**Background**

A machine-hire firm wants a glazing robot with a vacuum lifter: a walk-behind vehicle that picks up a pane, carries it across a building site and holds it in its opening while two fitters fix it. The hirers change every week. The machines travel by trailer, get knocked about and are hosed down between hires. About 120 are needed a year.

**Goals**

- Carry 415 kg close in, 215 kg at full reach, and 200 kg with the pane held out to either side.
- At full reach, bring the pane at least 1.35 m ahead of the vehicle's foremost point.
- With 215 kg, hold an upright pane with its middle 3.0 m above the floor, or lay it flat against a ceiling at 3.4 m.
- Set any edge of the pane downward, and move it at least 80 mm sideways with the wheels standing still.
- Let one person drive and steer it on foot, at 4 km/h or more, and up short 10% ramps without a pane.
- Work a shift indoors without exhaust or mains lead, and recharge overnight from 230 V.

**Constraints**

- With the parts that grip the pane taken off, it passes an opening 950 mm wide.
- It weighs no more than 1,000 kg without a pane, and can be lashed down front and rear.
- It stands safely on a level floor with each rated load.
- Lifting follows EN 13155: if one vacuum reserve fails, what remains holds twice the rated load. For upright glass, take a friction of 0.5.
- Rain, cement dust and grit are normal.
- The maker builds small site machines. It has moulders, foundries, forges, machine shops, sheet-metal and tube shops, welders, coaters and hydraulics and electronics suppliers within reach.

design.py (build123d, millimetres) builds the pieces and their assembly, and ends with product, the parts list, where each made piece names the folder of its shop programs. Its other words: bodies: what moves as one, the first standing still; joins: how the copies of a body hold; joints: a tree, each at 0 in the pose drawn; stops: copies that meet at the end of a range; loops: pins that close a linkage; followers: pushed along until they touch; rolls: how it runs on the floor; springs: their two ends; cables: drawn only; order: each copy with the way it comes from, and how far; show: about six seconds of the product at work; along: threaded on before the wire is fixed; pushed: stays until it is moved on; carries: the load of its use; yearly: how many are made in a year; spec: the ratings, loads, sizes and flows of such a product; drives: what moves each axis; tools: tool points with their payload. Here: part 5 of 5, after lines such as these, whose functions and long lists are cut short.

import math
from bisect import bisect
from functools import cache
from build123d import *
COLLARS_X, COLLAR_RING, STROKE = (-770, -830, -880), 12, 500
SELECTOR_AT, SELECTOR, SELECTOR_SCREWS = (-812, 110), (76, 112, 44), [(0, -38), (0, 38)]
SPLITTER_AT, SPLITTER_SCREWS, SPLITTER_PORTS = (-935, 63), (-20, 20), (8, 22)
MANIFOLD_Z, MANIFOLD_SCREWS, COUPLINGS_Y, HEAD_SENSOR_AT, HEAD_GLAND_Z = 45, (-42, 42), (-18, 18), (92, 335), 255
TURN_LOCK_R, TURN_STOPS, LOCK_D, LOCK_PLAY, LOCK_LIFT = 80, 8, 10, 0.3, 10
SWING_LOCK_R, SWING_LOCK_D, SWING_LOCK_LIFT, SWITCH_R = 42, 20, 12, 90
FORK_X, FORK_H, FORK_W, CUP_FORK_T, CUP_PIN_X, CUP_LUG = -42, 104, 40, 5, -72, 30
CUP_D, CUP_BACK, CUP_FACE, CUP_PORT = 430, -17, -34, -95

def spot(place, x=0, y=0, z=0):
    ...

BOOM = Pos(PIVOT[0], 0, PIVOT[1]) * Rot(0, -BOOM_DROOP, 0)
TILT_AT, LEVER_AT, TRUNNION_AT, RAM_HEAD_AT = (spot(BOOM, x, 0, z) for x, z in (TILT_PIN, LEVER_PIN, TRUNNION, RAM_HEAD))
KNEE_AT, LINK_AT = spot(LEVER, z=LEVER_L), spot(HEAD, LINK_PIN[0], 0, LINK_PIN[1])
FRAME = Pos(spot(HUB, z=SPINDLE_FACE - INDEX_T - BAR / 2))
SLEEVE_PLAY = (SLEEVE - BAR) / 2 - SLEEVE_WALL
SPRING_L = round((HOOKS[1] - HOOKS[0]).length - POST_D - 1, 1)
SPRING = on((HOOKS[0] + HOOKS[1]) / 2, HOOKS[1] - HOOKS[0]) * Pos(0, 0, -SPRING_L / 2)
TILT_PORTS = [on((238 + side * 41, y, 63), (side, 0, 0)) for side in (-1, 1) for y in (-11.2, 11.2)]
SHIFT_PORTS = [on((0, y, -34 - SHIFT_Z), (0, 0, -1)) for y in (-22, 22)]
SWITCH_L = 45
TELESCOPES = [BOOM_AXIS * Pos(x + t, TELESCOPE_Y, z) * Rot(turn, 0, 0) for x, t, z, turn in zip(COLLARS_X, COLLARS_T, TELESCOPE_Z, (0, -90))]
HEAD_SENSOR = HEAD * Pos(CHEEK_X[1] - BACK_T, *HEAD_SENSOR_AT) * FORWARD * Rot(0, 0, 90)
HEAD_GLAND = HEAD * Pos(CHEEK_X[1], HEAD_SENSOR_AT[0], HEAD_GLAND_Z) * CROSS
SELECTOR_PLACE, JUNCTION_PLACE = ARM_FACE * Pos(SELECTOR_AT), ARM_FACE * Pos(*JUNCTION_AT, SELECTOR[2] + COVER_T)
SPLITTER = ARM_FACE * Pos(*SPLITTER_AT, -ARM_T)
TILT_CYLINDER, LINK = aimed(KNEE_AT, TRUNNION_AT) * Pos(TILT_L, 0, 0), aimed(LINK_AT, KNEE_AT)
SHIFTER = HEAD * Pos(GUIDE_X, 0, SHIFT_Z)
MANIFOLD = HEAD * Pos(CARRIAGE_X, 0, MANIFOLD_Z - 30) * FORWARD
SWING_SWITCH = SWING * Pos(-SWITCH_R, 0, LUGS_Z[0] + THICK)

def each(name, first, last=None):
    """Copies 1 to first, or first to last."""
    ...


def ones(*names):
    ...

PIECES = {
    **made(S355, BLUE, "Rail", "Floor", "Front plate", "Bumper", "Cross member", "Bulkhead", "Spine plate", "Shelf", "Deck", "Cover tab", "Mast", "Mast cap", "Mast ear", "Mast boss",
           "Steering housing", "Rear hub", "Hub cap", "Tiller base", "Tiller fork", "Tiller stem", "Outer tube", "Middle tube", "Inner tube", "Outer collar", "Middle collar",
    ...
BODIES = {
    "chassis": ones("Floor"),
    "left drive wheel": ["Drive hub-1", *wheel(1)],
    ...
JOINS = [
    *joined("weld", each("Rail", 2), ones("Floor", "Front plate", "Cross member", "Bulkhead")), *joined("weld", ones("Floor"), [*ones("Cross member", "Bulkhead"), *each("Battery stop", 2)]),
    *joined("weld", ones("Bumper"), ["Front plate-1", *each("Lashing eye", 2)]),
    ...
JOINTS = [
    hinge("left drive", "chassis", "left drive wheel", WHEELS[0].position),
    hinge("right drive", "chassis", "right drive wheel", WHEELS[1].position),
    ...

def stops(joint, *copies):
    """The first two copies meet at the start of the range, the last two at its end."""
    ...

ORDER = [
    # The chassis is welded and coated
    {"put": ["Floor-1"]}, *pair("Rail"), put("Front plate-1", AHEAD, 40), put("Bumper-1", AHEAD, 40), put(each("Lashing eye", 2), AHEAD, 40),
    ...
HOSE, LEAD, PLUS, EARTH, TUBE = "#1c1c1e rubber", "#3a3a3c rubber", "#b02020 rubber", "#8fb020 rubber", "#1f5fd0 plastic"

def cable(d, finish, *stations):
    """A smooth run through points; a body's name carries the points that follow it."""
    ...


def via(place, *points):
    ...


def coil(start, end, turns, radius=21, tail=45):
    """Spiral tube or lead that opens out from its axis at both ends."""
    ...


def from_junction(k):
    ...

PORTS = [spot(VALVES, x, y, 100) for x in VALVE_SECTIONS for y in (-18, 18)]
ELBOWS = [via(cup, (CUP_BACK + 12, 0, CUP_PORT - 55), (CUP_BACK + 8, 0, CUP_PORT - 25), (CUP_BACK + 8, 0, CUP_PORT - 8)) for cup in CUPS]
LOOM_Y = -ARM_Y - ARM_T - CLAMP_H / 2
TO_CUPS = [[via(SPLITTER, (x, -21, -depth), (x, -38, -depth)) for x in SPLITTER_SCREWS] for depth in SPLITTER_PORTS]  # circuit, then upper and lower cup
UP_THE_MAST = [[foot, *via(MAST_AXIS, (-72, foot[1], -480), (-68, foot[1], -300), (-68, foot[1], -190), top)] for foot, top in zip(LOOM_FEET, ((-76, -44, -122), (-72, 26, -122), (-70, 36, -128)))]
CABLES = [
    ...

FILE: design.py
    cable(20, "#3a1c1c rubber", (PORTS[2] + PORTS[3]) / 2, (615, 150, 400), (615, 105, 520), (676, 62, 612), *UP_THE_MAST[1],
          "boom", *via(BOOM, (-92, 76, -58), (-30, 88, -98), (42, 85, -124), (118, 90, -136), (197, 90, -118), (234, 90, -60), (205, 95, 15), (100, 105, 50), (-60, 135, 120)), spot(TELESCOPES[0], 600, 18, 43)),
    cable(28, HOSE, (PORTS[4] + PORTS[5]) / 2, (645, 165, 400), (640, 135, 520), (672, 88, 612), *UP_THE_MAST[2],
          "boom", *via(BOOM, (-116, 76, -22), (-170, 108, 6), (-270, 112, 16), (-400, 108, 20), (-520, 108, 22)), "middle section", *via(BOOM, (-630, 120, 22), (-680, 172, 30), (-630, 222, 42), (-480, 215, 55), (-350, 185, 66)),
          spot(TELESCOPES[1], 530, 0, 45)),
    # Tilt and shift
    cable(30, HOSE, "inner section", *via(BOOM, (-850, -118, 100), (-915, -118, 132), (-930, -114, 208), (-872, -100, 292), (-790, -100, 372), (-691, -90, 438), (-593, -60, 455)), "tilt barrel", spot(TILT_CYLINDER, 150, -25, 128)),
    *(cable(12, HOSE, "tilt barrel", *via(TILT_CYLINDER, (140, -25, 130), (240, y, 112), (330, y, 112), (352, y, 82)), spot(TILT_CYLINDER * port, z=30)) for y, port in zip((-11, 11), TILT_PORTS[2:])),
    *(cable(12, HOSE, "inner section", *via(BOOM, (-790, -96, 372), (-700, y - 55, 420)), "tilt barrel", *via(TILT_CYLINDER, (50, y - 10, 98), (120, y, 66)), spot(TILT_CYLINDER * port, z=30)) for y, port in zip((-11, 11), TILT_PORTS)),
    *(cable(14, HOSE, "inner section", *via(BOOM, (-850, y, 92), (-915, y, 78), (-962, y + 10, 28)), (-26, y + 45, 852 + sag), "bracket", (-130, y + 65, 815 + sag), "carriage", spot(SHIFTER * port, -35, 0, 92), spot(SHIFTER * port, z=30))
      for y, sag, port in zip((-125, -111), (0, -14), SHIFT_PORTS)),
    cable(5, LEAD, "inner section", *from_junction(0), *via(BOOM, (-975, -135, 35), (-1000, -70, 15), (-1040, 30, 18)), (-80, 84, 870), "bracket",
          *via(HEAD_GLAND, (0, -130, 60), (0, -30, 58), (0, 0, 30), (0, 0, 22), (0, 0, -6), (0, 0, -12), (0, 26, -32)), spot(HEAD_SENSOR, -25, 0, 18)),
    cable(5, LEAD, "inner section", *from_junction(1), *via(BOOM, (-962, -135, 28), (-990, -70, 2), (-1030, 20, -4)), "bracket", (-130, 56, 822), "carriage", (-250, 58, 812), (-326, 58, 850), (-338, 56, 935), (-385, 42, 988),
          spot(SWING_SWITCH, 22, 12, -SWITCH_L - 36), spot(SWING_SWITCH, z=-SWITCH_L - 12), spot(SWING_SWITCH, z=-SWITCH_L)),
    cable(5, LEAD, "inner section", *from_junction(3), *via(BOOM, (-900, -152, 44), (-820, -135, 36), (-750, -122, 50), (-700, LOOM_Y, 95))),
    cable(5, LEAD, "inner section", *from_junction(2), *via(BOOM, (-922, -146, 46), (-905, -128, 56), (-880, -126, 85)), spot(SELECTOR_PLACE, -SELECTOR[0] / 2, -15, 34)),
    # Vacuum: diagonal cups share a circuit
    *(cable(8, TUBE, "inner section", *via(BOOM, (-700, LOOM_Y, 95), (-750, depth - 124, 48), (-810, depth - 110, 32)), *via(SPLITTER, (62, -21, -depth), (24, -19, -depth))) for depth in SPLITTER_PORTS),
    cable(8, TUBE, "inner section", *TO_CUPS[0][1], (78, -100, 825), (39, -120, 722), "frame", (-141, -130, 564), *coil((-270, -150, 490), (-660, -447, 456), 13), "cup 2", (-700, -440, 462), *ELBOWS[1]),
    cable(8, TUBE, "inner section", *TO_CUPS[1][1], (66, -55, 825), "frame", (-118, 0, 683), *coil((-235, 40, 605), (-655, 330, 452), 13), "cup 4", (-705, 345, 460), *ELBOWS[3]),
    *(cable(8, TUBE, "inner section", *TO_CUPS[k][0], (30, y - 60, 805), (-63, y - 40, 748 + y), "carriage", (-220, y, 765 + y / 2), (-330, y, 825), spot(MANIFOLD, -y, -40, 30), spot(MANIFOLD, -y, 2, 24))
      for k, y in zip((1, 0), COUPLINGS_Y)),
    cable(8, TUBE, "carriage", spot(MANIFOLD, COUPLINGS_Y[1], 30, 94), "frame", *coil((-432, -62, 950), (-655, -335, 1395), 13), "cup 1", (-705, -345, 1460), *ELBOWS[0]),
    cable(8, TUBE, "carriage", spot(MANIFOLD, COUPLINGS_Y[0], 30, 94), (-428, 60, 990), (-405, 110, 1090), "frame", *coil((-400, 125, 1160), (-650, 335, 1415), 8), "cup 3", (-705, 345, 1470), *ELBOWS[2]),
]

product = {
    "name": "Winlet 400 TL glazing robot",
    "yearly": 120,
    "pieces": PIECES,
    "bodies": BODIES,
    "joins": JOINS,
    "joints": JOINTS,
    "loops": [{"between": bodies, "at": tuple(at), "axis": [0, 1, 0]} for bodies, at in ((["ram rod", "boom"], RAM_HEAD_AT), (["link", "bracket"], LINK_AT), (["tilt rod", "lever"], KNEE_AT))],
    "stops": [*stops("steering", "Tiller base-1", "Steering stop-1"), *stops("tiller", "Tiller stop-1", "Tiller stem-1", "Tiller rest-1"), *stops("lift", "Ram barrel-1", "Ram rod-1"),
              *stops("telescope 1", "Telescope barrel-1", "Telescope rod-1"), *stops("telescope 2", "Telescope barrel-2", "Telescope rod-2"), *stops("tilt", "Tilt barrel-1", "Tilt rod-1"),
              *stops("side shift", "Shift barrel-1", "Shift rod-1"), *stops("swing", "Arm ear-2", "Carriage plate-1"),
              *stops("swing lock", "Swing lock-1", "Swing lock pin-1"), *stops("turn lock", "Turn lock-1", "Turn lock pin-1"),
              *stops("rotation", "Stop pin-2", "Stop ring-1", "Stop pin-3"), *stops("stop ring", "Stop pin-2", "Stop ring-1", "Stop pin-3"),
              *stops("upright 1", "Index disc-1", "Sleeve-1", "End screw-1"), *stops("upright 2", "Index disc-1", "Sleeve-2", "End screw-2"),
              *stops("cup 1", "Sleeve-1", "Sleeve-3", "End screw-3"), *stops("cup 2", "Star knob-1", "Star knob-4", "Sleeve-4", "End screw-4"),
              *stops("cup 3", "Sleeve-2", "Sleeve-5", "End screw-6"), *stops("cup 4", "Sleeve-2", "Sleeve-6", "End screw-5")],
    "followers": [{"joint": "stop ring", "between": ones("Stop ring", "Stop pin"), "pushed": True}],
    "drives": [
        # One motor drives both wheels through the differential; each is listed with half its torque
        *({"joint": joint, "by": ["Transaxle-1", f"Drive hub-{k}"], "rated": 90, "peak": 260, "speed": 390, "brake": True} for k, joint in ((1, "left drive"), (2, "right drive"))),
        # 45 kN on an arm of 350 mm with the boom level; at the top the arm is 215 mm, and the load asks 40 kN
        {"joint": "lift", "by": ones("Ram barrel", "Ram rod"), "rated": 15700, "peak": 17400, "speed": 5, "brake": True},
        *({"joint": f"telescope {k}", "by": [f"Telescope barrel-{k}", f"Telescope rod-{k}"], "rated": 14500, "peak": 16000, "speed": 60, "brake": True} for k in (1, 2)),
        # 44 kN on the shortest arm, 71 mm, with the head tipped fully down, where the rated load asks 2880 N m; tipped back the arm is 258 mm
        {"joint": "tilt", "by": ones("Tilt barrel", "Tilt rod"), "rated": 3130, "peak": 3460, "speed": 6, "brake": True},
        {"joint": "side shift", "by": ones("Shift barrel", "Shift rod"), "rated": 11400, "peak": 12600, "speed": 15, "brake": True},
    ],
    # 415 kg holds drawn in; the load monitor allows 215 kg at full reach and 200 kg at the side
    "tools": [{"on": "Crossbar-1", "at": tuple(spot(FRAME, 2 * SLEEVE_PLAY + CUP_PIN_X + CUP_FACE)), "payload_kg": 415}],
    "carries": [{"on": each("Cup plate", 4), "newtons": 4070}],
    "rolls": {"along": [-1, 0, 0], "wheels": [[joint, f"Tyre-{k + 1}"] for k, joint in enumerate(("left drive", "right drive", "left rear wheel", "right rear wheel"))]},
    "springs": [{"copy": "Tiller spring-1", "from": ["steering", tuple(SPRING.position)], "to": ["tiller", tuple(spot(SPRING, z=SPRING_L))]}],
    "cables": CABLES,
    "order": ORDER,
    "show": [
        {"move": {"roll": 400}, "seconds": 1},
        {"move": {"lift": 35, "tilt": -35, "telescope 1": 300, "telescope 2": 300}, "seconds": 1.5},
        {"move": {"side shift": 45, "turn lock": LOCK_LIFT, "swing lock": SWING_LOCK_LIFT}, "seconds": 0.5},
        {"move": {"rotation": 90, "swing": 30}, "seconds": 1},
        {"move": {"swing": 0, "side shift": 0}, "seconds": 0.7},
        {"move": {"turn lock": 0, "swing lock": 0}, "seconds": 0.3},
        {"move": {"lift": 72, "tilt": 18, "telescope 1": STROKE, "telescope 2": STROKE}, "seconds": 1.5},
        {"move": {"lift": 10, "tilt": -10, "telescope 1": 0, "telescope 2": 0}, "seconds": 1.5},
        {"move": {"steering": 50, "tiller": 35}, "seconds": 0.7},
    ],
    "spec": {"grams": 850000, "volts": 24},
}
